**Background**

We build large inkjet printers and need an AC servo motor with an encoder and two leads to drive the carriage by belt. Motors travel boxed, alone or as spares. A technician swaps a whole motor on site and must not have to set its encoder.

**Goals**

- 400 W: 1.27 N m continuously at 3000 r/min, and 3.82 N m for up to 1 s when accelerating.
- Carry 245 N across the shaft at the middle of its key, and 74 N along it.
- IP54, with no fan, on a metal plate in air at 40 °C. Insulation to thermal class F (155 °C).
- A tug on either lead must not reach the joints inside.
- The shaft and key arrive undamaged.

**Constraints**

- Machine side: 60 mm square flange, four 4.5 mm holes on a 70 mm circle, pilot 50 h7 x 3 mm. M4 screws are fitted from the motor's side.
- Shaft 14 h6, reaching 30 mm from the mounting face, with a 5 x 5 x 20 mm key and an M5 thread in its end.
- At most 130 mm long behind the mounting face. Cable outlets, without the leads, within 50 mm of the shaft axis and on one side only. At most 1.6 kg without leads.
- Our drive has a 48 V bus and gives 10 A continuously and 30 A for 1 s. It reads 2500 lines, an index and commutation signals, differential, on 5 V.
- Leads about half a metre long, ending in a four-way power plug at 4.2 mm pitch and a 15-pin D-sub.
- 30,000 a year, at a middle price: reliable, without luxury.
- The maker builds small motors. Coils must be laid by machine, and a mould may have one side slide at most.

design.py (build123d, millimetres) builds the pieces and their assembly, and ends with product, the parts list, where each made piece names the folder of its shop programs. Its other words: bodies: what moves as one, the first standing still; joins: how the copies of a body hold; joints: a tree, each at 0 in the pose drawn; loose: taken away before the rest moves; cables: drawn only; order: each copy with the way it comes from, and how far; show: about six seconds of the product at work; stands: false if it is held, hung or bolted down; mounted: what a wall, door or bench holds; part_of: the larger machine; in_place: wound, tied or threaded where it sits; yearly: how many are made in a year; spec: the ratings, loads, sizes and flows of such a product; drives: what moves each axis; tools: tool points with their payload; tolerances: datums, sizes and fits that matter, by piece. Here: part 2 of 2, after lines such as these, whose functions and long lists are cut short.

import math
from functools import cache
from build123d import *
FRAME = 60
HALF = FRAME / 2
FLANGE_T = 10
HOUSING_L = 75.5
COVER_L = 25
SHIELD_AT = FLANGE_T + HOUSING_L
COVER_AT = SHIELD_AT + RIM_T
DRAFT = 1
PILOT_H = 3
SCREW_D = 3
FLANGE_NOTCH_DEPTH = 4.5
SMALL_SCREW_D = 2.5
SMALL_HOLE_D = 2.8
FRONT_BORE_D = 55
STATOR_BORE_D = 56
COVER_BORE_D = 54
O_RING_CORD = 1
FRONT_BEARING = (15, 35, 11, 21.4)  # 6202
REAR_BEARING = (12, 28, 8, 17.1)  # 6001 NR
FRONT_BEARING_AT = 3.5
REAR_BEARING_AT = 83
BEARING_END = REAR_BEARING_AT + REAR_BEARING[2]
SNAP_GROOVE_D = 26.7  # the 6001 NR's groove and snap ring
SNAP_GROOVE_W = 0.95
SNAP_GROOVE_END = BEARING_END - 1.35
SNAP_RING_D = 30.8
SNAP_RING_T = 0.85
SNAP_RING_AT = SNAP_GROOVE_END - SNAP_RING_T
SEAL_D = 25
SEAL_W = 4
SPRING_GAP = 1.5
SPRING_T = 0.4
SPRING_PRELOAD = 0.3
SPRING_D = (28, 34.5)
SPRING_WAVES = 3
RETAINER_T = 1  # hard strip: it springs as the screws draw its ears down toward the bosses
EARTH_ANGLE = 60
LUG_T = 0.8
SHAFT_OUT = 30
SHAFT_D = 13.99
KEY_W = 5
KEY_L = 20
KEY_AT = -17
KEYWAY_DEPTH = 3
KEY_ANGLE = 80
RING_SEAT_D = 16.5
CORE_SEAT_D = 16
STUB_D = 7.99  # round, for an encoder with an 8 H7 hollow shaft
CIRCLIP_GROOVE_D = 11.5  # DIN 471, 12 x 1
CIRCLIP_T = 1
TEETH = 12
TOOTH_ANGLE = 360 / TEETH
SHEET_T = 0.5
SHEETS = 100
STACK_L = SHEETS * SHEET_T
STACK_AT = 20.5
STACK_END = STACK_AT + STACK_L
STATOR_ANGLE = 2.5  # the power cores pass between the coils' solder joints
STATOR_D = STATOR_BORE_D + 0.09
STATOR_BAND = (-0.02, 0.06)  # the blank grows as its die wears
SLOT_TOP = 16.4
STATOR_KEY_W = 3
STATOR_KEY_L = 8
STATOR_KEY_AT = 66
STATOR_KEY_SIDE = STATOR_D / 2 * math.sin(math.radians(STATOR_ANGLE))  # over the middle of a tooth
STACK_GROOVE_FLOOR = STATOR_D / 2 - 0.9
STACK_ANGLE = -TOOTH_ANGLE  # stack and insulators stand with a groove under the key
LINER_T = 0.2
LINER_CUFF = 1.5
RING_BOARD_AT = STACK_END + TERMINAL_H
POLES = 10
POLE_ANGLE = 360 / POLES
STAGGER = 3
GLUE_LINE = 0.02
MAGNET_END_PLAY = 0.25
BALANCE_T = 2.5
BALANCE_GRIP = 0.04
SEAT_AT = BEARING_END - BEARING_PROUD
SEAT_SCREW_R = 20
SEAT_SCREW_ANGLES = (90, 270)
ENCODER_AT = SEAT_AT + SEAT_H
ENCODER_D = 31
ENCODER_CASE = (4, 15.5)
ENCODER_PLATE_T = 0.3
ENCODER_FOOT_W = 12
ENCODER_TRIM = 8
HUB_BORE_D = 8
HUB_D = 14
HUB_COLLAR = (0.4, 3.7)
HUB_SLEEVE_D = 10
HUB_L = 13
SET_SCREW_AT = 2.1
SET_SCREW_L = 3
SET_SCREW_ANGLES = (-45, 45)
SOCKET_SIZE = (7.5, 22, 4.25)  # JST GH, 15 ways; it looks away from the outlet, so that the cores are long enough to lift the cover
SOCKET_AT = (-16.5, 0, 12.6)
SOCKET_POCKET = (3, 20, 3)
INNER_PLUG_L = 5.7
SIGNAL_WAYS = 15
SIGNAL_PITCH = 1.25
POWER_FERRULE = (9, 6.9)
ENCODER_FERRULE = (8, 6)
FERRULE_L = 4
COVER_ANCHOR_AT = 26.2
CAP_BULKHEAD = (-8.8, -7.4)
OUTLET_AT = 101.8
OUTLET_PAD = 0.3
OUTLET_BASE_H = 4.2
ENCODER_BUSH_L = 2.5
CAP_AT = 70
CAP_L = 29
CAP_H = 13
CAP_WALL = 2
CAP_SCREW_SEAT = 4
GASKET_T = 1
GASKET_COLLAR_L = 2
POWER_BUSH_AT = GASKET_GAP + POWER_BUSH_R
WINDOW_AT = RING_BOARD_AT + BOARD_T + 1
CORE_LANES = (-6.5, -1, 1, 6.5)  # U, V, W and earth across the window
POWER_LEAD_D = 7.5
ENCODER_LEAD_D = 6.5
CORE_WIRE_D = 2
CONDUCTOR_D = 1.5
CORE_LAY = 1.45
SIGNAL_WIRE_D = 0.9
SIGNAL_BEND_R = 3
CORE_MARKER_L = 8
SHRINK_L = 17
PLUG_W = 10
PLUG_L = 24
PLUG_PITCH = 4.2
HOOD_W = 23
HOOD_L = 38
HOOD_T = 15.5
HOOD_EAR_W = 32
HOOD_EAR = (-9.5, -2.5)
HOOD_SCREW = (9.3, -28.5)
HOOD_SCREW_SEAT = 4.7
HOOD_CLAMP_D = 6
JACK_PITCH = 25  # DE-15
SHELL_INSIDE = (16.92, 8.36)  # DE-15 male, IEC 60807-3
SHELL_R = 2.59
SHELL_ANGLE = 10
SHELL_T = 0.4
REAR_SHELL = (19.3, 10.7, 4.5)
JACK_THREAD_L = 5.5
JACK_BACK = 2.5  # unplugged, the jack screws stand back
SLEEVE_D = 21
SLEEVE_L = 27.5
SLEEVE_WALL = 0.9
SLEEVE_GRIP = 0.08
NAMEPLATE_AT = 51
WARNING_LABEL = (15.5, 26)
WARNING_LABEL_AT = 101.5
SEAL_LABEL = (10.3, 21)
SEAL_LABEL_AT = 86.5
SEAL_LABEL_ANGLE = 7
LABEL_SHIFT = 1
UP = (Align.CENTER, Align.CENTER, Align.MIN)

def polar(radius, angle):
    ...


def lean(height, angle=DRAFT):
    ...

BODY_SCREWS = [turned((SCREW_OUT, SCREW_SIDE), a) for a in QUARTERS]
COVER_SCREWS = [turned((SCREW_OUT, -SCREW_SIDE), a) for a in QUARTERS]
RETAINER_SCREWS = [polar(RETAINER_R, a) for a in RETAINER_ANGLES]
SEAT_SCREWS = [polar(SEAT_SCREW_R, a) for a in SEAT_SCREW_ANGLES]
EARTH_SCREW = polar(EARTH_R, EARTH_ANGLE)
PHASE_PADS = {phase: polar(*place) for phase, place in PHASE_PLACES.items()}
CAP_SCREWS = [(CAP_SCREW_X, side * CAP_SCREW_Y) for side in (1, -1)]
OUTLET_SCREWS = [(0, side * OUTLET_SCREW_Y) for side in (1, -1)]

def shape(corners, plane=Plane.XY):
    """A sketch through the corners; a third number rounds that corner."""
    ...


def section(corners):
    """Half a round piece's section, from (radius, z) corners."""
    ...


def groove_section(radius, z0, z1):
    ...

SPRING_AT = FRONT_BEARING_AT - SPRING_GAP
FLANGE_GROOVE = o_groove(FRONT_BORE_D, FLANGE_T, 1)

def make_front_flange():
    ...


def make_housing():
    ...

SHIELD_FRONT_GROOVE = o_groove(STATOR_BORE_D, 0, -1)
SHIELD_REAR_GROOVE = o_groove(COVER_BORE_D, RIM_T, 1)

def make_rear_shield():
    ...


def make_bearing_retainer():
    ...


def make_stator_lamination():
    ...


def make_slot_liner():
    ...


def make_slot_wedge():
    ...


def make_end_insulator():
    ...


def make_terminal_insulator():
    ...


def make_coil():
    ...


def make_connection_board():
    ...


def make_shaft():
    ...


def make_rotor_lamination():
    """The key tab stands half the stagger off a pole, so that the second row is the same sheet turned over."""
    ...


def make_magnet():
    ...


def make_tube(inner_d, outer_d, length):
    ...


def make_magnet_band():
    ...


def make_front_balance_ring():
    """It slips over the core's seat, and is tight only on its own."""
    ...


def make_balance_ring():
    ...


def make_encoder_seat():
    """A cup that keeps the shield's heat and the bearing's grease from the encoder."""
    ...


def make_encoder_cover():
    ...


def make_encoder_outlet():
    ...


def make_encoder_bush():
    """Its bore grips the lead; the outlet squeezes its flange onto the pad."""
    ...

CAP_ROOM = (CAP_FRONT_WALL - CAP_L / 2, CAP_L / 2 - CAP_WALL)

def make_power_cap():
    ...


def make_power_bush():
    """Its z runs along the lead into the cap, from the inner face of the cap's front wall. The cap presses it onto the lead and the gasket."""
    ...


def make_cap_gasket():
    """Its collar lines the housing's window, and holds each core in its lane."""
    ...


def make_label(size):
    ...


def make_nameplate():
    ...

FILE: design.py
def make_warning_label():
    return make_label(WARNING_LABEL)


def make_seal_label():
    return make_label(SEAL_LABEL)


# ---------------------------------------------------------------- bought parts

PAN_HEADS = {2.2: (4, 1.6), 2.5: (5, 2.1), 3: (5.6, 2.4)}  # ISO 7045 and 7049: diameter, height


def shank(d, length):
    return [(0, -length), (0.38 * d, -length), (d / 2, 0.12 * d - length), (d / 2, 0)]


def make_pan_screw(d, length, washer=0):
    head_d, head_h = PAN_HEADS[d]
    top = washer + head_h
    collar = [(head_d / 2, washer - 0.15), (head_d / 2 - 0.4, washer - 0.15), (head_d / 2 - 0.4, washer), (head_d / 2, washer)] if washer else []
    with BuildPart() as screw:
        revolve(section([*shank(d, length), (head_d / 2, 0), *collar, (head_d / 2, top, 0.55 * head_h), (0, top)]), Axis.Z)
        with BuildSketch(Plane.XY.offset(top)):
            Rectangle(0.5 * head_d, 0.13 * head_d)
            Rectangle(0.13 * head_d, 0.5 * head_d)
        extrude(amount=-0.55 * head_h, mode=Mode.SUBTRACT)
    return screw.part


def make_cap_screw(length):
    """ISO 4762 M3."""
    with BuildPart() as screw:
        revolve(section([*shank(SCREW_D, length), (2.75, 0), (2.75, 2.7), (2.5, 3), (0, 3)]), Axis.Z)
        with BuildSketch(Plane.XY.offset(3)):
            RegularPolygon(1.25, 6, major_radius=False)
        extrude(amount=-1.6, mode=Mode.SUBTRACT)
    return screw.part


def make_button_screw(length):
    """ISO 7380 M3."""
    with BuildPart() as screw:
        revolve(section([*shank(SCREW_D, length), (2.85, 0), (2.85, 0.4), (2, 1.5, 2), (1.2, 1.65), (0, 1.65)]), Axis.Z)
        with BuildSketch(Plane.XY.offset(1.65)):
            RegularPolygon(1, 6, major_radius=False)
        extrude(amount=-1.1, mode=Mode.SUBTRACT)
    return screw.part


def make_set_screw():
    """ISO 4026 M2.5 x 3."""
    with BuildPart() as screw:
        revolve(section([*shank(SMALL_SCREW_D, SET_SCREW_L), (0, 0)]), Axis.Z)
        with BuildSketch():
            RegularPolygon(0.65, 6, major_radius=False)
        extrude(amount=-1.2, mode=Mode.SUBTRACT)
    return screw.part


def make_hood_nut():
    """ISO 4032 M2.5."""
    with BuildPart() as nut:
        with BuildSketch():
            RegularPolygon(2.5, 6, major_radius=False)
            Circle(SMALL_SCREW_D / 2, mode=Mode.SUBTRACT)
        extrude(amount=2)
    return nut.part


def raceway(radius, width):
    return [(radius, 0.35 * width), (radius - 0.6, 0.42 * width), (radius - 0.6, 0.58 * width), (radius, 0.65 * width)]


def make_inner_ring(bearing):
    bore, _, width, ring = bearing
    with BuildPart() as inner:
        revolve(section([(bore / 2 + 0.4, 0), (ring / 2, 0), *raceway(ring / 2, width), (ring / 2, width), (bore / 2 + 0.4, width), (bore / 2, width - 0.4), (bore / 2, 0.4)]), Axis.Z)
    return inner.part


def make_outer_ring(bearing):
    """With the balls and both seals, which lie 0.3 below its faces."""
    _, outside, width, ring = bearing
    a, b, c = ring / 2 + 0.02, outside * 0.43, outside / 2
    side = [(a, 0.3), (b, 0.3), (b, 0), (c - 0.4, 0), (c, 0.4)]
    with BuildPart() as outer:
        revolve(section([*side, *[(r, width - z) for r, z in side[::-1]], *raceway(a, width)[::-1]]), Axis.Z)
    return outer.part


def make_grooved_ring():
    """The rear bearing's outer ring."""
    end = SNAP_GROOVE_END - REAR_BEARING_AT
    with BuildPart() as outer:
        add(make_outer_ring(REAR_BEARING))
        revolve(groove_section(SNAP_GROOVE_D / 2, end - SNAP_GROOVE_W, end), Axis.Z, mode=Mode.SUBTRACT)
    return outer.part


def make_snap_ring():
    with BuildPart() as ring:
        add(make_tube(SNAP_GROOVE_D, SNAP_RING_D, SNAP_RING_T))
        with Locations((SNAP_GROOVE_D / 2, 0)):
            Box(6, 3, SNAP_RING_T, align=UP, mode=Mode.SUBTRACT)
    return ring.part


def make_wave_spring():
    # Free it stands 2.5 high, and in its gap it presses with 55 N; it is drawn only 0.3 higher than the gap
    rise, steps = (SPRING_GAP + SPRING_PRELOAD - SPRING_T) / 2, 12 * SPRING_WAVES
    with BuildPart() as spring:
        with BuildLine(mode=Mode.PRIVATE):
            rims = [Spline(*[(*polar(d / 2, 360 * k / steps), rise * (1 + math.cos(2 * math.pi * SPRING_WAVES * k / steps))) for k in range(steps)], periodic=True) for d in SPRING_D]
        add(Solid.extrude(Face.make_surface_from_curves(rims[0].edge(), rims[1].edge()), Vector(0, 0, SPRING_T)))
    return spring.part


def make_shaft_seal():
    shaft, outer = FRONT_BEARING[0] / 2, SEAL_D / 2 + 0.05
    with BuildPart() as seal:
        revolve(section([
            (shaft + 0.1, 0), (outer, 0), (outer, SEAL_W - 0.5), (outer - 0.4, SEAL_W), (outer - 1.4, SEAL_W), (outer - 1.4, 1.2), (shaft + 1.4, 1.2),
            (shaft + 1.4, SEAL_W - 0.4), (shaft + 0.5, SEAL_W - 0.4), (shaft - 0.15, SEAL_W - 1.2), (shaft + 0.5, 1.2),
        ]), Axis.Z)
    return seal.part


def make_o_ring(bore_d):
    """The ring for a spigot in that bore."""
    with BuildPart() as ring:
        Torus((bore_d - O_RING_CORD) / 2, O_RING_CORD / 2)
    return ring.part


def make_circlip():
    with BuildPart() as clip:
        with BuildSketch():
            with Locations((-0.3, 0)):
                Circle(CIRCLIP_GROOVE_D / 2 + 1.5)
            with Locations((7.3, 2), (7.3, -2)):
                Circle(1.6)
                Circle(0.85, mode=Mode.SUBTRACT)
            Circle(CIRCLIP_GROOVE_D / 2, mode=Mode.SUBTRACT)
            with Locations((7, 0)):
                Rectangle(6, 1, mode=Mode.SUBTRACT)
        extrude(amount=CIRCLIP_T)
    return clip.part


def make_key(width, length):
    with BuildPart() as key:
        with BuildSketch():
            SlotOverall(length - 0.1, width)
        extrude(amount=width)
        chamfer(key.edges().filter_by(Plane.XY), 0.2)
    return key.part


def make_shaft_sleeve():
    """Closed at z = 0; four ribs grip the shaft and leave room for the key."""
    inner = SLEEVE_D / 2 - SLEEVE_WALL
    with BuildPart() as sleeve:
        revolve(section([(0, 0), (SLEEVE_D / 2, 0, 1.5), (SLEEVE_D / 2, SLEEVE_L), (inner, SLEEVE_L), (inner, SLEEVE_WALL), (0, SLEEVE_WALL)]), Axis.Z)
        with BuildSketch(Plane.XY.offset(SLEEVE_WALL)):
            with PolarLocations(inner - 1.5, 4, start_angle=45):
                Rectangle(4, 1)
            Circle((SHAFT_D - SLEEVE_GRIP) / 2, mode=Mode.SUBTRACT)
        extrude(amount=SLEEVE_L - 6)
    return sleeve.part


def make_earth_lug():
    with BuildPart() as lug:
        with BuildSketch():
            Circle(3)
            with Locations((3.5, 0)):
                Rectangle(7, 2.6)
            Circle(1.6, mode=Mode.SUBTRACT)
        extrude(amount=LUG_T)
        with BuildSketch(Plane.YZ.offset(4)), Locations((0, 1.7)):
            Circle(1.6)
            Circle(CORE_WIRE_D / 2, mode=Mode.SUBTRACT)
        extrude(amount=4)
    return lug.part


def make_encoder():
    """The case with disc, sensor and line drivers inside, its socket, and the spring plate that keeps it from turning."""
    (foot, top), t, leg = ENCODER_CASE, ENCODER_PLATE_T, ENCODER_D / 2 + 0.5
    toe, along = SEAT_SCREW_R + 3.3, (Align.MIN, Align.CENTER, Align.CENTER)
    plate = [(HUB_D / 2 + 2, foot), (leg + t, foot), (leg + t, t), (toe, t), (toe, 0), (leg, 0), (leg, foot - t), (HUB_D / 2 + 2, foot - t)]
    with BuildPart() as encoder:
        revolve(section([(HUB_SLEEVE_D / 2 + 0.02, foot), (ENCODER_D / 2, foot), (ENCODER_D / 2, top, 0.6), (0, top), (0, HUB_L + 0.3), (HUB_SLEEVE_D / 2 + 0.02, HUB_L + 0.3)]), Axis.Z)
        for side in (1, -1):
            extrude(shape([(side * y, z) for y, z in plate], Plane.YZ), amount=ENCODER_FOOT_W / 2, both=True)
        with BuildSketch():
            for angle in SEAT_SCREW_ANGLES:
                with BuildLine(mode=Mode.PRIVATE):
                    arc = CenterArc((0, 0), SEAT_SCREW_R, angle - ENCODER_TRIM, 2 * ENCODER_TRIM)
                SlotArc(arc.edge(), SMALL_HOLE_D)
        extrude(amount=t, both=True, mode=Mode.SUBTRACT)
        with Locations(SOCKET_AT):
            Box(*SOCKET_SIZE, align=along)
            Box(*SOCKET_POCKET, align=along, mode=Mode.SUBTRACT)
            with Locations((0, 0, SOCKET_POCKET[2] / 2)):
                Box(SOCKET_POCKET[0], 6, 4, align=along, mode=Mode.SUBTRACT)
    return encoder.part


def make_encoder_hub():
    """The encoder's hollow shaft, which two set screws clamp at any angle."""
    bore, (start, end), floor = HUB_BORE_D / 2, HUB_COLLAR, HUB_L - 1
    with BuildPart() as hub:
        revolve(section([(bore + 0.3, start), (HUB_D / 2, start), (HUB_D / 2, end), (HUB_SLEEVE_D / 2, end), (HUB_SLEEVE_D / 2, HUB_L), (0, HUB_L), (0, floor), (bore, floor), (bore, start + 0.3)]), Axis.Z)
        for angle in SET_SCREW_ANGLES:
            with BuildSketch(Plane((0, 0, SET_SCREW_AT), z_dir=(*polar(1, angle), 0))):
                Circle(SMALL_SCREW_D / 2)
            extrude(amount=HUB_D, mode=Mode.SUBTRACT)
    return hub.part


def make_encoder_plug():
    """Its nose is at x = 0; the latch on top keys it."""
    _, width, height = SOCKET_POCKET
    with BuildPart() as plug:
        Box(INNER_PLUG_L, width, height, align=(Align.MIN, Align.CENTER, Align.CENTER))
        with Locations((0.5, 0, height / 2)):
            Box(5, 5.8, 1, align=(Align.MIN, Align.CENTER, Align.MIN))
        with BuildSketch(Plane.YZ.offset(INNER_PLUG_L)), GridLocations(SIGNAL_PITCH, 0, SIGNAL_WAYS, 1):
            Rectangle(SIGNAL_WIRE_D, 1.2)
        extrude(amount=-1, mode=Mode.SUBTRACT)
    return plug.part


def make_ferrule(across, bore):
    """As crimped into the jacket."""
    with BuildPart() as ferrule:
        with BuildSketch():
            RegularPolygon(across / 2, 6, major_radius=False)
            fillet(vertices(), across / 9)  # sharp enough to catch the ribs
            Circle(bore / 2, mode=Mode.SUBTRACT)
        extrude(amount=FERRULE_L)
    return ferrule.part


PLUG_WAYS = [(x * PLUG_PITCH / 2, y * PLUG_PITCH / 2) for x, y in ((-1, 1), (-1, -1), (1, -1), (1, 1))]


def make_power_plug():
    """Four ways at 4.2 pitch; the cores enter at z = 0. A catch and two round ways key it."""
    with BuildPart() as plug:
        Box(PLUG_W, PLUG_W, PLUG_L, align=UP)
        fillet(plug.edges(), 0.7)
        with BuildSketch(Plane.XY.offset(PLUG_L)):
            with Locations(*PLUG_WAYS[:2]):
                Rectangle(3.7, 3.7)
            with Locations(*PLUG_WAYS[2:]):
                Circle(1.85)
        extrude(amount=-9, mode=Mode.SUBTRACT)
        with Locations(*PLUG_WAYS):
            Cylinder(1.1, PLUG_L, align=UP, mode=Mode.SUBTRACT)
            Cylinder(1.6, 5, align=UP, mode=Mode.SUBTRACT)
        extrude(shape([(PLUG_W / 2, PLUG_L - 5), (PLUG_W / 2 + 1.3, PLUG_L - 5), (PLUG_W / 2, PLUG_L - 1.5)], Plane.XZ), amount=1.5, both=True)
    return plug.part


def make_power_contact():
    with BuildPart() as contact:
        revolve(section([(0, 3), (1.1, 3), (1.1, 15), (0.65, 15), (0.65, PLUG_L - 2, 0.5), (0, PLUG_L - 2)]), Axis.Z)
    return contact.part


def make_hood_half():
    """The plug's mouth is at y = 0, the lead enters at the other end; the halves meet at z = 0."""
    ear_from, ear_to = HOOD_EAR
    screws = [(side * HOOD_SCREW[0], HOOD_SCREW[1]) for side in (1, -1)]
    jacks = [(side * JACK_PITCH / 2, 0) for side in (1, -1)]
    with BuildPart() as hood:
        extrude(shape([(-HOOD_W / 2 + 1.5, 0), (-HOOD_W / 2, ear_to), (-HOOD_W / 2, -HOOD_L, 3), (HOOD_W / 2, -HOOD_L, 3), (HOOD_W / 2, ear_to), (HOOD_W / 2 - 1.5, 0)]), amount=HOOD_T / 2)
        fillet(hood.edges().group_by(Axis.Z)[-1], 1.2)
        with BuildSketch(Plane.XZ.offset(-ear_to)):
            RectangleRounded(HOOD_EAR_W, HOOD_T - 2.5, 2)
        extrude(amount=ear_to - ear_from)
        with BuildSketch(Plane.XZ.offset(HOOD_L)):
            Circle(6)
        extrude(amount=1.5, taper=10)
        split(bisect_by=Plane.XY)
        # room for the plug and its cores, slot for its flange, and the neck that clamps the lead
        with Locations((0, -10.5)):
            Box(SHELL_INSIDE[0] + 2 * SHELL_T + 0.4, 21, 11, mode=Mode.SUBTRACT)
        with Locations((0, ear_to - REAR_SHELL[2] / 2 - 0.2)):
            Box(REAR_SHELL[0] + 0.4, REAR_SHELL[2] + 0.4, 11, mode=Mode.SUBTRACT)
        with Locations((0, -27)):
            Box(9, 14, 11, mode=Mode.SUBTRACT)
        with Locations((0, ear_to + 0.4)):
            Box(HOOD_EAR_W, 0.8, 12.6, mode=Mode.SUBTRACT)
        with BuildSketch(Plane.XZ.offset(HOOD_L - 5)):
            Circle(HOOD_CLAMP_D / 2)
        with BuildSketch(Plane.XZ), Locations(*jacks):
            Circle(1.2)
        extrude(amount=12, mode=Mode.SUBTRACT)
        # scoops for the jack screws, pockets that hold the nuts of the cross screws, and the sunk panel
        with BuildSketch(Plane.XZ.offset(-ear_from)), Locations(*jacks):
            Circle(2.7)
        extrude(amount=7, mode=Mode.SUBTRACT)
        with BuildSketch(Plane.XZ), Locations(*jacks):
            Circle(1.6)
        extrude(amount=JACK_BACK - ear_to, mode=Mode.SUBTRACT)
        with BuildSketch(Plane.XY.offset(HOOD_SCREW_SEAT)), Locations(*[(x + math.copysign(out, x), y) for x, y in screws for out in (0, 2)]):
            RegularPolygon(2.6, 6, major_radius=False)
        with BuildSketch(Plane.XY.offset(HOOD_T / 2 - 0.5)), Locations((0, -13.5)):
            RectangleRounded(17, 8, 0.5)
        extrude(amount=HOOD_T, mode=Mode.SUBTRACT)
        with Locations(*screws):
            Hole(SMALL_HOLE_D / 2)
    return hood.part


def plug_shell(wall):
    """The D of the DE-15's shell, that far outside its mouth."""
    x, y = (size / 2 - SHELL_R for size in SHELL_INSIDE)
    narrow = x - lean(2 * y, SHELL_ANGLE)
    with BuildSketch(Plane.XY.offset(0.8)) as shell:
        Polygon((-narrow, -y), (narrow, -y), (x, y), (-x, y), align=None)
        offset(amount=SHELL_R + wall)
    return shell.sketch


def make_signal_plug():
    """DE-15 male: flange 30.8 x 12.5 from z = 0, a shell that slides over the socket's 16.33 x 7.9, three rows of five pins."""
    pins = [((k - 2) * 2.29 + (0.27 if row else -0.88), row * 1.98) for row in (-1, 0, 1) for k in range(5)]
    with BuildPart() as plug:
        with BuildSketch():
            RectangleRounded(30.8, 12.5, 1)
            with GridLocations(JACK_PITCH, 0, 2, 1):
                Circle(1.55, mode=Mode.SUBTRACT)
        extrude(amount=0.8)
        extrude(plug_shell(SHELL_T), amount=5.9)
        extrude(plug_shell(0), amount=5.9, mode=Mode.SUBTRACT)
        with BuildSketch():
            RectangleRounded(*REAR_SHELL[:2], 2)
        extrude(amount=-REAR_SHELL[2])
        with BuildSketch(), Locations(*pins):
            Circle(0.5)
        extrude(amount=-7.5)
        with BuildSketch(), Locations(*pins):
            Circle(0.38)
        extrude(amount=5.5)
    return plug.part


def make_jack_screw():
    """4-40 UNC, captive by its thin shank."""
    grip = HOOD_EAR[1] - HOOD_EAR[0] + 0.1
    with BuildPart() as screw:
        revolve(section([(0, -grip - JACK_THREAD_L), (1.4, -grip - JACK_THREAD_L), (1.4, -grip), (1.1, -grip), (1.1, 0), (2.4, 0), (2.4, 3.5, 0.8), (0, 3.5)]), Axis.Z)
        with Locations((0, 0, 3.5)):
            Box(6, 0.7, 2, mode=Mode.SUBTRACT)
    return screw.part


def make_shrink_sleeve():
    """Shrunk over the jacket's end and down onto the four cores."""
    jacket, cores = POWER_LEAD_D / 2, 1.25 * CORE_WIRE_D
    inside = [(jacket, 0), (jacket, 5), (cores, SHRINK_L - 3), (cores, SHRINK_L)]
    with BuildPart() as sleeve:
        revolve(section([*inside, *[(r + 0.4, z) for r, z in inside[::-1]]]), Axis.Z)
    return sleeve.part


def make_lead_marker():
    return make_tube(POWER_LEAD_D, POWER_LEAD_D + 0.6, 6)


def make_core_marker():
    return make_tube(CORE_WIRE_D, CORE_WIRE_D + 0.8, CORE_MARKER_L)


# ---------------------------------------------------------------- places

MOTOR = Location(Plane((0, 0, HALF), x_dir=(0, 1, 0), z_dir=(1, 0, 0)))
OVER = Rotation(180, 0, 0)


def on_axis(z, angle=0, at=(0, 0)):
    return MOTOR * Location((*at, z), (0, 0, angle))


def on_rotor(z, angle=0):
    return on_axis(z, KEY_ANGLE + angle)


def on_stator(z, angle=0):
    return on_axis(z, STATOR_ANGLE + angle)


def on_cable_side(z, height=0):
    return Location(Plane((z, HALF + height, HALF), x_dir=(1, 0, 0), z_dir=(0, 1, 0)))


def point(place, *local):
    return [round(v, 2) for v in (place * Pos(*local)).position]


CAP = on_cable_side(CAP_AT)
OUTLET = on_cable_side(OUTLET_AT, OUTLET_PAD)
INNER_PLUG = on_axis(ENCODER_AT) * Pos(SOCKET_AT) * Pos(SOCKET_POCKET[0], 0, 0) * Rot(0, 0, 180)
FERRULE_AT = CAP_BULKHEAD[1] + lean(CAP_H - CAP_WALL)
ANCHOR_DEPTH = HALF + OUTLET_PAD - COVER_ANCHOR_AT + FERRULE_L
LUG = on_axis(SHIELD_AT, EARTH_ANGLE - 100, EARTH_SCREW) * OVER
HOOD = Pos(192.3, 3.2, 13.9) * Rot(0, 0, -12) * Rot(0, 35, 0)
POWER_PLUG = Pos(146, 32.5, 14.3) * Rot(0, 0, 150) * Rot(0, 114, 0) * Rot(0, 0, -90)
MARKER = Pos(173.9, -23.2, 5.9) * Rot(0, 0, 83) * Rot(0, 85, 0)
SHRINK = Pos(172.3, 8, 9.8) * Rot(0, 0, 110) * Rot(0, 79, 0)
CORE_MARKERS = [POWER_PLUG * Pos(1.4, 1.8, -5.9) * Rot(210, 22, 0) * Pos(0.8 * x, -0.8 * y, 0) for x, y in PLUG_WAYS]

if __name__ == "__main__":
    stator_sheet, rotor_sheet, magnet, coil, liner = make_stator_lamination(), make_rotor_lamination(), make_magnet(), make_coil(), make_slot_liner()
    wedge, hood_half, hood_nut, jack_screw, set_screw = make_slot_wedge(), make_hood_half(), make_hood_nut(), make_jack_screw(), make_set_screw()
    flange_screw, shield_screw, cover_screw = make_cap_screw(12), make_pan_screw(SCREW_D, 9, washer=1), make_button_screw(35)
    retainer_screw, cap_screw, hood_screw = (make_pan_screw(SMALL_SCREW_D, length) for length in (6, 8, 12))
    outlet_screw, encoder_screw, contact, core_marker = make_pan_screw(2.2, 6.5), make_pan_screw(SMALL_SCREW_D, 9, washer=1), make_power_contact(), make_core_marker()
    middle = lambda groove: (groove[1] + groove[2]) / 2
    assembly = Compound(children=[
        on_axis(FLANGE_T) * make_housing(),  # Housing-1
        on_axis(0) * make_front_flange(),  # Front flange-1
        on_axis(SHIELD_AT) * make_rear_shield(),  # Rear shield-1
        on_axis(COVER_AT) * make_encoder_cover(),  # Encoder cover-1
        *[on_axis(FLANGE_NOTCH_DEPTH, at=p) * OVER * flange_screw for p in BODY_SCREWS],  # Flange screw
        *[on_axis(COVER_AT, at=p) * shield_screw for p in BODY_SCREWS],  # Shield screw
        *[on_axis(COVER_AT + COVER_L, at=p) * cover_screw for p in COVER_SCREWS],  # Cover screw
        on_axis(middle(FLANGE_GROOVE)) * make_o_ring(FRONT_BORE_D),  # Flange O-ring-1
        on_axis(SHIELD_AT + middle(SHIELD_FRONT_GROOVE)) * make_o_ring(STATOR_BORE_D),  # Shield O-ring-1
        on_axis(SHIELD_AT + middle(SHIELD_REAR_GROOVE)) * make_o_ring(COVER_BORE_D),  # Cover O-ring-1
        on_axis(-PILOT_H) * make_shaft_seal(),  # Shaft seal-1
        on_axis(SPRING_AT - SPRING_PRELOAD / 2) * make_wave_spring(),  # Wave spring-1
        on_axis(FRONT_BEARING_AT) * make_outer_ring(FRONT_BEARING),  # Front bearing outer ring-1
        on_axis(REAR_BEARING_AT) * make_grooved_ring(),  # Rear bearing outer ring-1
        on_axis(SNAP_RING_AT) * make_snap_ring(),  # Snap ring-1
        on_axis(BEARING_END) * make_bearing_retainer(),  # Bearing retainer-1
        *[on_axis(BEARING_END + RETAINER_T, at=p) * retainer_screw for p in RETAINER_SCREWS],  # Retainer screw
        LUG * make_earth_lug(),  # Earth lug-1
        LUG * Pos(0, 0, LUG_T) * make_pan_screw(SCREW_D, 5, washer=1),  # Earth screw-1
        *[on_stator(STACK_AT + k * SHEET_T, STACK_ANGLE) * stator_sheet for k in range(SHEETS)],  # Stator lamination
        on_axis(STATOR_KEY_AT, at=(STACK_GROOVE_FLOOR, STATOR_KEY_SIDE)) * Rot(0, 90, 0) * make_key(STATOR_KEY_W, STATOR_KEY_L),  # Stator key-1
        *[on_stator(STACK_AT - LINER_CUFF, (k + 0.5) * TOOTH_ANGLE) * liner for k in range(TEETH)],  # Slot liner
        *[on_stator(STACK_AT + STACK_L / 2, (k + 0.5) * TOOTH_ANGLE) * Pos(SLOT_TOP + GLUE_LINE + LINER_T, 0, 0) * Rot(0, 90, 0) * wedge for k in range(TEETH)],  # Slot wedge
        on_stator(STACK_AT, STACK_ANGLE) * OVER * make_end_insulator(),  # End insulator-1
        on_stator(STACK_END, STACK_ANGLE) * make_terminal_insulator(),  # Terminal insulator-1
        *[on_stator(STACK_AT, k * TOOTH_ANGLE) * coil for k in range(TEETH)],  # Coil
        on_stator(RING_BOARD_AT) * make_connection_board(),  # Connection board-1
        on_rotor(0) * make_shaft(),  # Shaft-1
        on_rotor(KEY_AT) * Pos(SHAFT_D / 2 - KEYWAY_DEPTH, 0, 0) * Rot(0, 90, 0) * make_key(KEY_W, KEY_L),  # Key-1
        on_rotor(STACK_AT) * OVER * make_front_balance_ring(),  # Front balance ring-1
        on_rotor(STACK_END) * make_balance_ring(),  # Balance ring-1

        *[on_rotor(STACK_AT + k * SHEET_T) * rotor_sheet for k in range(SHEETS // 2)],  # Rotor lamination
        *[on_rotor(STACK_AT + (k + 1) * SHEET_T) * OVER * rotor_sheet for k in range(SHEETS // 2, SHEETS)],  # Rotor lamination
        *[on_rotor(STACK_AT + MAGNET_END_PLAY + row * STACK_L / 2, k * POLE_ANGLE + (0.5 - row) * STAGGER) * magnet for row in (0, 1) for k in range(POLES)],  # Magnet
        on_rotor(STACK_AT) * make_magnet_band(),  # Magnet band-1
        on_rotor(FRONT_BEARING_AT) * make_inner_ring(FRONT_BEARING),  # Front bearing inner ring-1
        on_rotor(REAR_BEARING_AT) * make_inner_ring(REAR_BEARING),  # Rear bearing inner ring-1
        on_rotor(BEARING_END) * make_circlip(),  # Circlip-1
        on_axis(SEAT_AT) * make_encoder_seat(),  # Encoder seat-1
        on_axis(ENCODER_AT) * make_encoder(),  # Encoder-1
        on_rotor(ENCODER_AT) * make_encoder_hub(),  # Encoder hub-1
        *[on_rotor(ENCODER_AT + SET_SCREW_AT, a) * Pos(STUB_D / 2 + SET_SCREW_L, 0, 0) * Rot(0, 90, 0) * set_screw for a in SET_SCREW_ANGLES],  # Set screw
        *[on_axis(ENCODER_AT + ENCODER_PLATE_T, at=p) * encoder_screw for p in SEAT_SCREWS],  # Encoder screw
        INNER_PLUG * make_encoder_plug(),  # Encoder plug-1
        OUTLET * Pos(0, 0, -ANCHOR_DEPTH) * make_ferrule(*ENCODER_FERRULE),  # Encoder ferrule-1
        OUTLET * make_encoder_bush(),  # Encoder bush-1
        OUTLET * make_encoder_outlet(),  # Encoder outlet-1
        *[OUTLET * Pos(x, y, OUTLET_BASE_H) * outlet_screw for x, y in OUTLET_SCREWS],  # Outlet screw
        CAP * make_cap_gasket(),  # Cap gasket-1
        CAP * Pos(CAP_ROOM[0], 0, POWER_BUSH_AT) * Location(Plane.YZ) * make_power_bush(),  # Power bush-1
        CAP * Pos(FERRULE_AT, 0, POWER_BUSH_AT) * Rot(0, 90, 0) * make_ferrule(*POWER_FERRULE),  # Power ferrule-1
        CAP * make_power_cap(),  # Power cap-1
        *[CAP * Pos(x, y, CAP_SCREW_SEAT) * cap_screw for x, y in CAP_SCREWS],  # Cap screw
        Pos(NAMEPLATE_AT, LABEL_SHIFT, FRAME) * make_nameplate(),  # Nameplate-1
        Pos(WARNING_LABEL_AT, LABEL_SHIFT, FRAME - lean(WARNING_LABEL_AT - COVER_AT)) * Rot(0, DRAFT, 0) * make_warning_label(),  # Warning label-1
        Pos(SEAL_LABEL_AT, 0, FRAME) * Rot(0, 0, SEAL_LABEL_ANGLE) * make_seal_label(),  # Seal label-1
        on_rotor(-SHAFT_OUT - SLEEVE_WALL) * make_shaft_sleeve(),  # Shaft sleeve-1
        POWER_PLUG * make_power_plug(),  # Power plug-1
        *[POWER_PLUG * Pos(x, y, 0) * contact for x, y in PLUG_WAYS],  # Power contact
        *[place * core_marker for place in CORE_MARKERS],  # Core marker
        MARKER * make_lead_marker(),  # Lead marker-1
        SHRINK * make_shrink_sleeve(),  # Shrink sleeve-1
        HOOD * Rot(0, 180, 0) * hood_half,  # Hood half-1
        HOOD * hood_half,  # Hood half-2
        HOOD * Pos(0, HOOD_EAR[1], 0) * Rot(-90, 0, 0) * make_signal_plug(),  # Signal plug-1
        *[HOOD * Pos(side * JACK_PITCH / 2, HOOD_EAR[0] - JACK_BACK, 0) * Rot(90, 0, 0) * jack_screw for side in (1, -1)],  # Jack screw
        *[HOOD * Pos(side * HOOD_SCREW[0], HOOD_SCREW[1], HOOD_SCREW_SEAT) * hood_screw for side in (1, -1)],  # Hood screw
        *[HOOD * Pos(side * HOOD_SCREW[0], HOOD_SCREW[1], -HOOD_SCREW_SEAT - 2) * hood_nut for side in (1, -1)],  # Hood nut
    ])


def copies(name, count, first=1):
    return [f"{name}-{k}" for k in range(first, first + count)]


def made(folder, material, finish, **more):
    return {"folder": folder, "material": material, "finish": finish, **more}


def bought(name, material, finish, grams, **more):
    return {"bought": name, "material": material, "finish": finish, "grams": grams, **more}


def put(names, way, travel, **more):
    return {"put": [names] if isinstance(names, str) else names, "from": way, "travel": travel, **more}


def direction(place, *local):
    return [round(v, 4) for v in (place * Pos(*local)).position - place.position]


def stop(place, at, way):
    """A cable's point with its heading there."""
    return ["frame", point(place, *at), [round(v, 3) for v in Vector(*direction(place, *way)).normalized()]]


def smooth(points):
    """The stops of a cable that runs smoothly through the points."""
    spots = [Vector(*p) for p in points]
    ways = [(b - p).normalized() + (p - a).normalized() for a, p, b in zip(spots, spots[1:], spots[2:])]
    return [stop(Location(), p, way) for p, way in zip(points, [spots[1] - spots[0], *ways, spots[-1] - spots[-2]])]


def cable(d, finish, stops):
    return {"d": d, "finish": finish, "through": stops}


FRONT, BACK, ABOVE, CABLE_SIDE = [-1, 0, 0], [1, 0, 0], [0, 0, 1], [0, 1, 0]
STATOR_SHEETS, ROTOR_SHEETS = copies("Stator lamination", SHEETS), copies("Rotor lamination", SHEETS)
MAGNETS, COILS, LINERS, WEDGES = copies("Magnet", 2 * POLES), copies("Coil", TEETH), copies("Slot liner", TEETH), copies("Slot wedge", TEETH)
POWER_PLUG_NAME = "4-way nylon plug with high-current crimp pins for 1.3 mm2, 4.2 pitch, 600 V 13 A"
ENCODER_NAME = "hollow-shaft optical encoder with bearings and spring plate, bore 8, 2500 lines, index and 10-pole commutation, RS-422, 5 V 0.15 A, -20 to 115 C"
REAR_BEARING_NAME = "ball bearing 6001-2RS NR, 12 x 28 x 8, with snap ring groove"

JACKET_END = point(SHRINK, 0, 0, 4)
POWER_LEAD = [
    point(CAP, FERRULE_AT + FERRULE_L + 0.5, 0, POWER_BUSH_AT), point(CAP, -CAP_L / 2, 0, POWER_BUSH_AT), point(CAP, -CAP_L / 2 - 6, 0, POWER_BUSH_AT), (30, 42, 28), (7, 50.5, 23), (-18.5, 52, 16), (-35.5, 44.5, 11), (-48, 28.5, 7), (-53, 7.5, 4.5),
    (-48.5, -17, 3.8), (-37, -37.5, 3.8), (-22.5, -51.5, 3.8), (-2.5, -63, 3.8), (23.5, -73, 3.8), (49.5, -78.7, 3.8), (79.5, -81.8, 3.8), (110, -81.8, 3.8), (138, -75, 3.8), (158.5, -60, 3.8),
    (170, -40.5, 4.5), point(MARKER, 0, 0, 3), (174, -6, 7.6), point(SHRINK, 0, 0, 0), JACKET_END,
]
ENCODER_LEAD = [
    point(OUTLET, 0, 0, -ANCHOR_DEPTH - 0.5), point(OUTLET, 0, 0, -ENCODER_BUSH_L), point(OUTLET, 0, 0, 3), (96.5, 43, 30.3), (86.5, 49, 34.5), (75, 51, 36), (57, 52, 36), (32.5, 54, 33.5), (12.5, 54.5, 30.5), (-18, 48, 24.5), (-34, 39, 20),
    (-45, 23.5, 16), (-50.5, 2.5, 13), (-48.5, -21.5, 11.5), (-38.5, -43, 9.5), (-25, -58.5, 6), (-4.5, -70, 3.3), (22.5, -80, 3.3), (48.5, -85.8, 3.3), (79, -90, 3.3), (114, -92.4, 3.3),
    (140.5, -90, 3.3), (162, -79.5, 4.5), (175, -64.5, 8), point(HOOD, 0, -HOOD_L - 8, 0), point(HOOD, 0, -HOOD_L + 14, 0),
]
# The phases pass between the coils' joints and lie on the board up to their holes
PHASE_WAYS = [[stop(on_stator(WINDOW_AT), (x, y, 0), (x - HALF, 2 * (y - lane), 0))] for lane, (x, y) in zip(CORE_LANES, PHASE_PADS.values())]
# The earth core rises from the window straight to its lug. It is cut 15 longer, and drawn back into the cap as the shield closes
EARTH_WAY = [stop(MOTOR, (23, 7.4, WINDOW_AT + 0.2), (-1, 0.45, 0.25)), *[stop(LUG, (x, 0, 1.7), (-1, 0, 0)) for x in (8, 5)]]
# Each power core: colour, way in the plug, place in the lead (up, aside), and its way on from the window
POWER_CORES = [("red", 0, (-1, 0), PHASE_WAYS[0]), ("blue", 3, (0, -1), PHASE_WAYS[1]), ("black", 1, (0, 1), PHASE_WAYS[2]), ("green", 2, (1, 0), EARTH_WAY)]
# The encoder's cores in the order of the socket's pins: U, V, W, ground, 5 V, shield, B, A, index
SIGNAL_COLOURS = ["brown", "brown", "grey", "grey", "orange", "orange", "black", "red", "grey", "white", "white", "green", "green", "yellow", "yellow"]


def power_core(colour, pin, lay, way_on, lane):
    """One core, from its contact in the plug through its marker, the jacket, the cap and the gasket's collar."""
    line = [Vector(*p) for p in (*POWER_LEAD, point(SHRINK, 0, 0, SHRINK_L))]
    headings = [b - a for a, b in zip([line[0], *line], [*line[1:], line[-1]])]
    beside = [Vector(*ABOVE) * lay[0] + Vector(*ABOVE).cross(heading).normalized() * lay[1] for heading in headings]
    in_lead = smooth([p + way * CORE_LAY for p, way in zip(line, beside)][::-1])
    at_plug = [*[stop(POWER_PLUG, (*PLUG_WAYS[pin], z), (0, 0, -1)) for z in (3, 0)], *[stop(CORE_MARKERS[pin], (0, 0, z), (0, 0, 1)) for z in (0, CORE_MARKER_L)]]
    window, bend = WINDOW_AT - CAP_AT, 3 * CORE_WIRE_D
    in_cap = [stop(CAP, (window - bend, -0.7 * lane, GASKET_T + bend), (1, -0.07 * lane, 0)), *[stop(CAP, (window, -lane, z), (0, 0, -1)) for z in (GASKET_T, -GASKET_COLLAR_L)]]
    return cable(CORE_WIRE_D, f"{colour} plastic", [*at_plug, *in_lead, *in_cap, *way_on])


def signal_core(pin, colour):
    """One core, from inside the encoder lead's jacket, half round the encoder in a bundle of four by four, and up into its way in the plug."""
    out, back = ((k - 1.5) * SIGNAL_WIRE_D for k in divmod(pin, 4))
    r, z, y = SIGNAL_BEND_R, OUTLET_AT + back, (pin - SIGNAL_WAYS // 2) * SIGNAL_PITCH
    jacket, tail, level = COVER_ANCHOR_AT - FERRULE_L, SOCKET_AT[0] + SOCKET_POCKET[0] - INNER_PLUG_L, ENCODER_AT + SOCKET_AT[2]
    through = [
        ((COVER_ANCHOR_AT, out, z), (-1, 0, 0)), ((jacket, out, z), (-1, 0, 0)), ((jacket - r - 1.5 + out, r + 1.5, z), (0, 1, 0)),
        *[((*polar(SEAT_SCREW_R + out, angle), z), (*polar(1, angle + 90), 0)) for angle in (55, 120)],
        ((tail - r, y + r, level - 2 * r), (0, -1, 0)), ((tail - r, y, level - r), (0, 0, 1)), ((tail, y, level), (1, 0, 0)), ((tail + 1, y, level), (1, 0, 0)),
    ]
    return cable(SIGNAL_WIRE_D, f"{colour} plastic", [stop(MOTOR, at, way) for at, way in through])


product = {
    "name": "AC servo motor, 60 mm flange, 400 W, 48 V, with encoder and leads",
    "yearly": 30000,
    "pieces": {
        "Housing": made("housing", "aluminium 6063-T6", "anodised aluminium"),
        "Front flange": made("front_flange", "aluminium A380", "cast aluminium"),
        "Rear shield": made("rear_shield", "aluminium A380", "cast aluminium"),
        "Encoder cover": made("encoder_cover", "PA6-GF30", "black plastic"),
        "Bearing retainer": made("bearing_retainer", "spring steel", "blackened steel"),
        "Stator lamination": made("stator_lamination", "electrical steel M400-50A", "steel"),
        "Slot liner": made("slot_liner", "PET", "white plastic", flexible=True),
        "Slot wedge": made("slot_wedge", "PET", "white plastic", flexible=True),
        "End insulator": made("end_insulator", "PPS-GF40", "#b9a27c plastic"),
        "Terminal insulator": made("terminal_insulator", "PPS-GF40", "#b9a27c plastic"),
        "Coil": made("coil", "copper", "copper", flexible=True),
        "Connection board": made("connection_board", "FR4", "green plastic"),
        "Shaft": made("shaft", "steel C45", "steel"),
        "Front balance ring": made("front_balance_ring", "brass C360", "brass"),
        "Balance ring": made("balance_ring", "brass C360", "brass"),
        "Rotor lamination": made("rotor_lamination", "electrical steel M400-50A", "steel"),
        "Encoder seat": made("encoder_seat", "bakelite", "#4a2c1c plastic"),
        "Encoder bush": made("encoder_bush", "rubber NBR", "black rubber"),
        "Encoder outlet": made("encoder_outlet", "PA6-GF30", "black plastic"),
        "Cap gasket": made("cap_gasket", "rubber NBR", "black rubber"),
        "Power bush": made("power_bush", "rubber NBR", "black rubber"),
        "Power cap": made("power_cap", "PA6-GF30 V0", "black plastic"),
        "Nameplate": made("nameplate", "PET", "#d4d7dc plastic"),
        "Warning label": made("warning_label", "PET", "#e4e0d4 plastic"),
        "Seal label": made("seal_label", "PET", "#b4cdec plastic"),
        "Flange screw": {"bought": "ISO4762 M3x12", "finish": "zinc steel"},
        "Shield screw": bought("pan head screw M3 x 10 with captive spring washer", "steel", "zinc steel", 1, threads=[{"male": True, "d": 3, "pitch": 0.5, "from": [0, 0, 0], "to": [0, 0, -9]}]),
        "Cover screw": {"bought": "ISO7380 M3x35", "finish": "blackened steel"},
        "Retainer screw": {"bought": "ISO7045 M2.5x6"},
        "Earth screw": bought("pan head screw M3 x 6 with captive spring washer", "steel", "zinc steel", 0.8, threads=[{"male": True, "d": 3, "pitch": 0.5, "from": [0, 0, 0], "to": [0, 0, -5]}]),
        "Encoder screw": bought("pan head screw M2.5 x 10 with captive spring washer", "steel", "zinc steel", 0.6, threads=[{"male": True, "d": 2.5, "pitch": 0.45, "from": [0, 0, 0], "to": [0, 0, -9]}]),
        "Cap screw": {"bought": "ISO7045 M2.5x8"},
        "Outlet screw": {"bought": "TAPPING 2.2x6.5"},
        "Hood screw": {"bought": "ISO7045 M2.5x12"},
        "Hood nut": {"bought": "ISO4032 M2.5"},
        "Set screw": {"bought": "ISO4026 M2.5x3"},
        "Flange O-ring": {"bought": "ORING 53x1"},
        "Shield O-ring": {"bought": "ORING 54x1"},
        "Cover O-ring": {"bought": "ORING 52x1"},
        "Front bearing outer ring": {"bought": "BEARING 6202"},
        "Front bearing inner ring": {"bought": "BEARING 6202"},
        "Rear bearing outer ring": bought(REAR_BEARING_NAME, "bearing steel 100Cr6", "steel", 15),
        "Rear bearing inner ring": bought(REAR_BEARING_NAME, "bearing steel 100Cr6", "steel", 7),
        "Snap ring": bought("snap ring for bearing 6001 NR, 30.8 x 0.85", "spring steel", "blackened steel", 1.2, flexible=True),
        "Shaft seal": bought("rotary shaft seal 15 x 25 x 4, NBR", "rubber NBR", "black rubber", 2),
        "Wave spring": bought("wave spring washer for bearing 6202, 34.5 x 28 x 0.4, 2.5 high when free", "spring steel", "blackened steel", 1, flexible=True),
        "Circlip": bought("circlip DIN 471 12 x 1", "spring steel", "blackened steel", 0.5, flexible=True),
        "Key": bought("parallel key DIN 6885 A 5 x 5 x 20", "steel C45", "steel", 3.7),
        "Stator key": bought("parallel key DIN 6885 A 3 x 3 x 8", "steel C45", "steel", 0.5),
        "Magnet": bought("NdFeB arc magnet N45SH, 7.7 x 24.5 x 3, nickel plated", "NdFeB", "nickel", 3.7),
        "Magnet band": bought("glass-fibre banding tape with epoxy, class F, 0.15 thick", "glass fibre", "#c9b877 plastic", 1.3),
        "Encoder": bought(ENCODER_NAME, "aluminium", "aluminium", 20),
        "Encoder hub": bought(ENCODER_NAME, "stainless steel", "steel", 6, threads=[
            {"male": False, "d": 2.5, "pitch": 0.45, "from": [*polar(HUB_D / 2, a), SET_SCREW_AT], "to": [*polar(HUB_BORE_D / 2, a), SET_SCREW_AT]} for a in SET_SCREW_ANGLES
        ]),
        "Earth lug": bought("crimp ring terminal M3, 1.5 mm2", "copper", "tin", 0.4),
        "Encoder plug": bought("JST GH plug GHR-15V-S, 15 ways, 50 V 1 A, 105 C", "PBT", "white plastic", 0.4),
        "Encoder ferrule": bought("crimp ferrule for a 6.5 cable, hexagon 8 x 4", "copper", "tin", 1),
        "Power ferrule": bought("crimp ferrule for a 7.5 cable, hexagon 9 x 4", "copper", "tin", 1.2),
        "Shaft sleeve": bought("protective cap for a keyed 14 mm shaft, translucent LDPE", "LDPE", "#c4ccd6 plastic", 2),
        "Power plug": bought(POWER_PLUG_NAME, "PA6", "#e6e4dc plastic", 1.8),
        "Power contact": bought(POWER_PLUG_NAME, "brass", "tin", 0.3),
        "Lead marker": bought("cable marker sleeve 7.5 x 6", "PVC", "#cfd8e2 plastic", 0.1),
        "Core marker": bought("wire marker sleeve 2 x 8", "PVC", "white plastic", 0.03),
        "Shrink sleeve": bought("heat-shrink sleeve 9/3 x 17", "rubber", "black rubber", 0.2),
        "Hood half": bought("hood shell for D-sub size E", "ABS", "#5b80ab plastic", 3.5),
        "Signal plug": bought("D-sub plug DE-15 male with solder cups, 3 A", "steel", "nickel", 6),
        "Jack screw": bought("captive jack screw 4-40 UNC for D-sub hood", "steel", "nickel", 0.8),
    },
    "bodies": {
        "frame": ["Housing-1"],
        "rotor": [
            "Shaft-1", "Key-1", "Front balance ring-1", "Balance ring-1", *ROTOR_SHEETS, *MAGNETS, "Magnet band-1",
            "Front bearing inner ring-1", "Rear bearing inner ring-1", "Circlip-1", "Encoder hub-1", *copies("Set screw", 2),
        ],
        "sleeve": ["Shaft sleeve-1"],
    },
    "joins": [
        # the sheets carry a bonding varnish; the stator is shrunk into the housing at 175 C
        *[[a, b, "glue"] for sheets in (STATOR_SHEETS, ROTOR_SHEETS) for a, b in zip(sheets, sheets[1:])],
        *[[sheet, "Housing-1", "press"] for sheet in STATOR_SHEETS],
        ["Stator key-1", "Housing-1", "press"],
        # the wound stator is dipped in class F varnish, which bonds coils, wedges and insulators, and each liner to all sheets
        *[[liner, STATOR_SHEETS[SHEETS // 2], "glue"] for liner in LINERS],
        *[[wedge, liner, "glue"] for wedge, liner in zip(WEDGES, LINERS)],
        ["End insulator-1", STATOR_SHEETS[0], "glue"],
        ["Terminal insulator-1", STATOR_SHEETS[-1], "glue"],
        ["Connection board-1", "Terminal insulator-1", "glue"],
        *[[coil, insulator, "glue"] for coil in COILS for insulator in ("End insulator-1", "Terminal insulator-1")],
        *[[coil, "Connection board-1", "solder"] for coil in COILS],
        *[[sheet, "Shaft-1", "glue"] for sheet in ROTOR_SHEETS],
        # the same resin bonds each magnet to its sheets, between their ribs
        *[["Magnet band-1", magnet, "glue"] for magnet in MAGNETS],
        # the balance rings go on hot and shrink tight
        *[[name, "Shaft-1", "press"] for name in ("Front balance ring-1", "Balance ring-1", "Front bearing inner ring-1", "Rear bearing inner ring-1", "Key-1")],
        ["Snap ring-1", "Rear bearing outer ring-1", "snap"],
        ["Shaft seal-1", "Front flange-1", "press"],
        ["Encoder plug-1", "Encoder-1", "press"],  # its contacts grip and its latch catches
        ["Nameplate-1", "Housing-1", "glue"],
        ["Seal label-1", "Housing-1", "glue"],  # it sticks to the rim and the cover too
        ["Warning label-1", "Encoder cover-1", "glue"],
    ],
    "joints": [
        {"name": "shaft", "type": "hinge", "on": "frame", "moves": "rotor", "at": [FRONT_BEARING_AT, 0, HALF], "axis": BACK},
        {"name": "sleeve", "type": "slide", "on": "rotor", "moves": "sleeve", "at": [-SHAFT_OUT, 0, HALF], "axis": FRONT, "range": [0, 40], "loose": True},
    ],
    "drives": [{"joint": "shaft", "by": [STATOR_SHEETS[SHEETS // 4], "Magnet-1"], "rated": 1.27, "peak": 3.82, "speed": 3000 * 6, "brake": False}],
    "tools": [{"on": "Shaft-1", "at": [KEY_AT, 0, HALF], "payload_kg": 25}],  # the permitted belt pull of 245 N across the shaft, as a mass
    # Supply, from a servo drive of its own, which also limits the current and cuts it at an emergency stop:
    #   U, V, W: 48 V bus, 10 A rated; power plug (13 A a pin), power lead (4 x 1.3 mm2, FEP: red, blue, black, earth), connection board, coils
    #   the peak of 30 A lasts 1 s at most, and the drive's I2t limit keeps the mean heat in plug, lead and winding at that of 10 A
    #   earth: power plug, green core, lug on the rear shield
    #   5 V, 0.15 A: D-sub pins 13 and 3, encoder lead (7 shielded pairs), encoder plug, encoder with its RS-422 line drivers
    #   back to the drive: A 1/11, B 2/12, index 7/8, U 5/15, V 9/10, W 4/14, shield 6. There is no brake and no fan.
    "cables": [
        cable(POWER_LEAD_D, "black rubber", smooth(POWER_LEAD)),
        cable(ENCODER_LEAD_D, "black rubber", smooth(ENCODER_LEAD)),
        *[power_core(*core, lane) for core, lane in zip(POWER_CORES, CORE_LANES)],
        # the phases' stripped ends, bent down and soldered into the board
        *[cable(CONDUCTOR_D, "tin", [stop(on_stator(z), (*pad, 0), (0, 0, -1)) for z in (WINDOW_AT, RING_BOARD_AT - 0.5)]) for pad in PHASE_PADS.values()],
        *[signal_core(pin, colour) for pin, colour in enumerate(SIGNAL_COLOURS)],
        cable(4, "grey plastic", [stop(HOOD, (0, y, 0), (0, 1, 0)) for y in (14 - HOOD_L, HOOD_EAR[1] - 7.5)]),
    ],
    "order": [
        put("Housing-1", ABOVE, 10),
        {"group": "stator", "steps": [
            *[put(sheet, BACK, 3) for sheet in STATOR_SHEETS],
            put("End insulator-1", FRONT, 10),
            put("Terminal insulator-1", BACK, 10),
            put(LINERS, BACK, 62),
            *[{"put": [coil], "in_place": "wound"} for coil in COILS],
            put(WEDGES, BACK, 62),
            put("Connection board-1", BACK, 10),
        ]},
        put("@stator", BACK, 75),
        # the key goes in while the housing is still warm and the stack can turn to it
        put("Stator key-1", CABLE_SIDE, 8),
        # the power cores are led through the gasket and soldered, and the cap anchors their lead as soon as the shield is on
        put("Cap gasket-1", CABLE_SIDE, 10),
        {"group": "shield", "steps": [
            put("Rear shield-1", BACK, 10),
            put("Earth lug-1", FRONT, 10),
            put("Earth screw-1", FRONT, 12),
            put("Shield O-ring-1", FRONT, 8),
            put("Cover O-ring-1", BACK, 8),
        ]},
        put("@shield", BACK, 20),
        put(copies("Shield screw", 4), BACK, 15),
        put("Power bush-1", CABLE_SIDE, 10),
        put("Power ferrule-1", CABLE_SIDE, 10),
        put("Power cap-1", CABLE_SIDE, 16),
        put(copies("Cap screw", 2), CABLE_SIDE, 18),
        {"group": "rotor", "steps": [
            put("Shaft-1", FRONT, 10),
            put("Front balance ring-1", BACK, 90),
            *[put(sheet, BACK, 87 - k * SHEET_T) for k, sheet in enumerate(ROTOR_SHEETS)],
            *[put(magnet, direction(on_rotor(0, k * POLE_ANGLE + (0.5 - k // POLES) * STAGGER), 1, 0, 0), 10) for k, magnet in enumerate(MAGNETS)],
            put("Balance ring-1", BACK, 38),
            {"put": ["Magnet band-1"], "in_place": "wound"},
            put(["Front bearing outer ring-1", "Front bearing inner ring-1"], FRONT, 48),
            put(["Rear bearing outer ring-1", "Rear bearing inner ring-1"], BACK, 25),
            put("Circlip-1", BACK, 16),
        ]},
        # the rotor goes in between two centres, one of which reaches through the shield's open bore, so that the magnets cannot pull it onto the teeth
        put("@rotor", FRONT, 100),
        put("Snap ring-1", BACK, 18),
        {"group": "flange", "steps": [
            put("Front flange-1", FRONT, 10),
            put("Shaft seal-1", FRONT, 8),
            put("Wave spring-1", BACK, 16),
            put("Flange O-ring-1", BACK, 8),
        ]},
        put("@flange", FRONT, 50),
        put(copies("Flange screw", 4), FRONT, 20),
        put("Bearing retainer-1", BACK, 16),
        put(copies("Retainer screw", 3), BACK, 12),
        put("Encoder seat-1", BACK, 16),
        put(["Encoder-1", "Encoder hub-1"], BACK, 15),
        put(copies("Encoder screw", 2), BACK, 18),
        put("Encoder plug-1", direction(INNER_PLUG, 1, 0, 0), 10),
        # direct current holds the rotor at its electrical zero, the hub is turned to the index and clamped, and the plate's slots trim the rest
        *[put(screw, direction(on_rotor(0, angle), 1, 0, 0), 8) for screw, angle in zip(copies("Set screw", 2), SET_SCREW_ANGLES)],
        # cover, bush and outlet are threaded onto the encoder lead, up to its ferrule, before it gets its D-sub
        {"group": "cover", "steps": [put("Encoder cover-1", BACK, 10), put("Encoder ferrule-1", [0, -1, 0], 10)]},
        put("@cover", BACK, 30),
        put(copies("Cover screw", 4), BACK, 40),
        put("Encoder bush-1", CABLE_SIDE, 10),
        put("Encoder outlet-1", CABLE_SIDE, 10),
        put(copies("Outlet screw", 2), CABLE_SIDE, 15),
        put("Lead marker-1", direction(MARKER, 0, 0, 1), 10),
        put("Shrink sleeve-1", direction(SHRINK, 0, 0, 1), 10),
        put(copies("Core marker", 4), direction(CORE_MARKERS[0], 0, 0, -1), 10),
        put(["Power plug-1", *copies("Power contact", 4)], ABOVE, 20),
        {"group": "D-sub", "steps": [
            put("Signal plug-1", ABOVE, 10),
            put(copies("Jack screw", 2), direction(HOOD, 0, -1, 0), 15),
            put("Hood half-1", direction(HOOD, 0, 0, -1), 15),
            put("Hood half-2", direction(HOOD, 0, 0, 1), 15),
            put(copies("Hood screw", 2), direction(HOOD, 0, 0, 1), 16),
            put(copies("Hood nut", 2), direction(HOOD, 0, 0, -1), 8),
        ]},
        put("@D-sub", ABOVE, 30),
        put(["Nameplate-1", "Warning label-1", "Seal label-1"], ABOVE, 10),
        put("Key-1", direction(on_rotor(0), 1, 0, 0), 8),
        put("Shaft sleeve-1", FRONT, 32),
    ],
    "show": [
        {"move": {"sleeve": 40}, "seconds": 1},
        {"move": {"shaft": 90}, "seconds": 0.5},
        {"move": {"shaft": 180}, "seconds": 0.5},
        {"move": {"shaft": 1080}, "seconds": 2, "steady": True},
        {"move": {"shaft": 0}, "seconds": 2},
    ],
    "tolerances": {
        # the rings' bores are held close about their size, so that the brass still grips when the rotor is hot
        **{name: {"features": [{"at": [(seat_d - BALANCE_GRIP) / 2, 0, BALANCE_T / 2], "size": "JS7"}]} for name, seat_d in (("Front balance ring", RING_SEAT_D), ("Balance ring", CORE_SEAT_D))},
        # so are the stack and its seat, so that the hot housing still grips the stator
        "Stator lamination": {"features": [{"at": [STATOR_D / 2, 0, SHEET_T / 2], "size": list(STATOR_BAND)}]},
        "Housing": {"features": [{"at": [-STATOR_BORE_D / 2, 0, HOUSING_L / 2], "size": "H6"}]},
    },
    "stands": False,
    "mounted": ["Front flange-1"],
    "part_of": "carriage drive of a large inkjet printer",
    "spec": {
        "size": [None, None, FRAME],
        "grams": 1370,
        "mates": [["Front flange-1", "PCD 70"]],
        "volts": 48,
        "watts": 400,
        "ip": 54,
        "loads": [
            {"on": "Shaft-1", "newtons": 245, "way": [0, 0, -1], "at": [KEY_AT, 0, HALF]},
            {"on": "Shaft-1", "newtons": 74, "way": BACK, "at": [-SHAFT_OUT, 0, HALF]},
            {"joint": "shaft", "newton_metres": 3.82},
        ],
    },
}
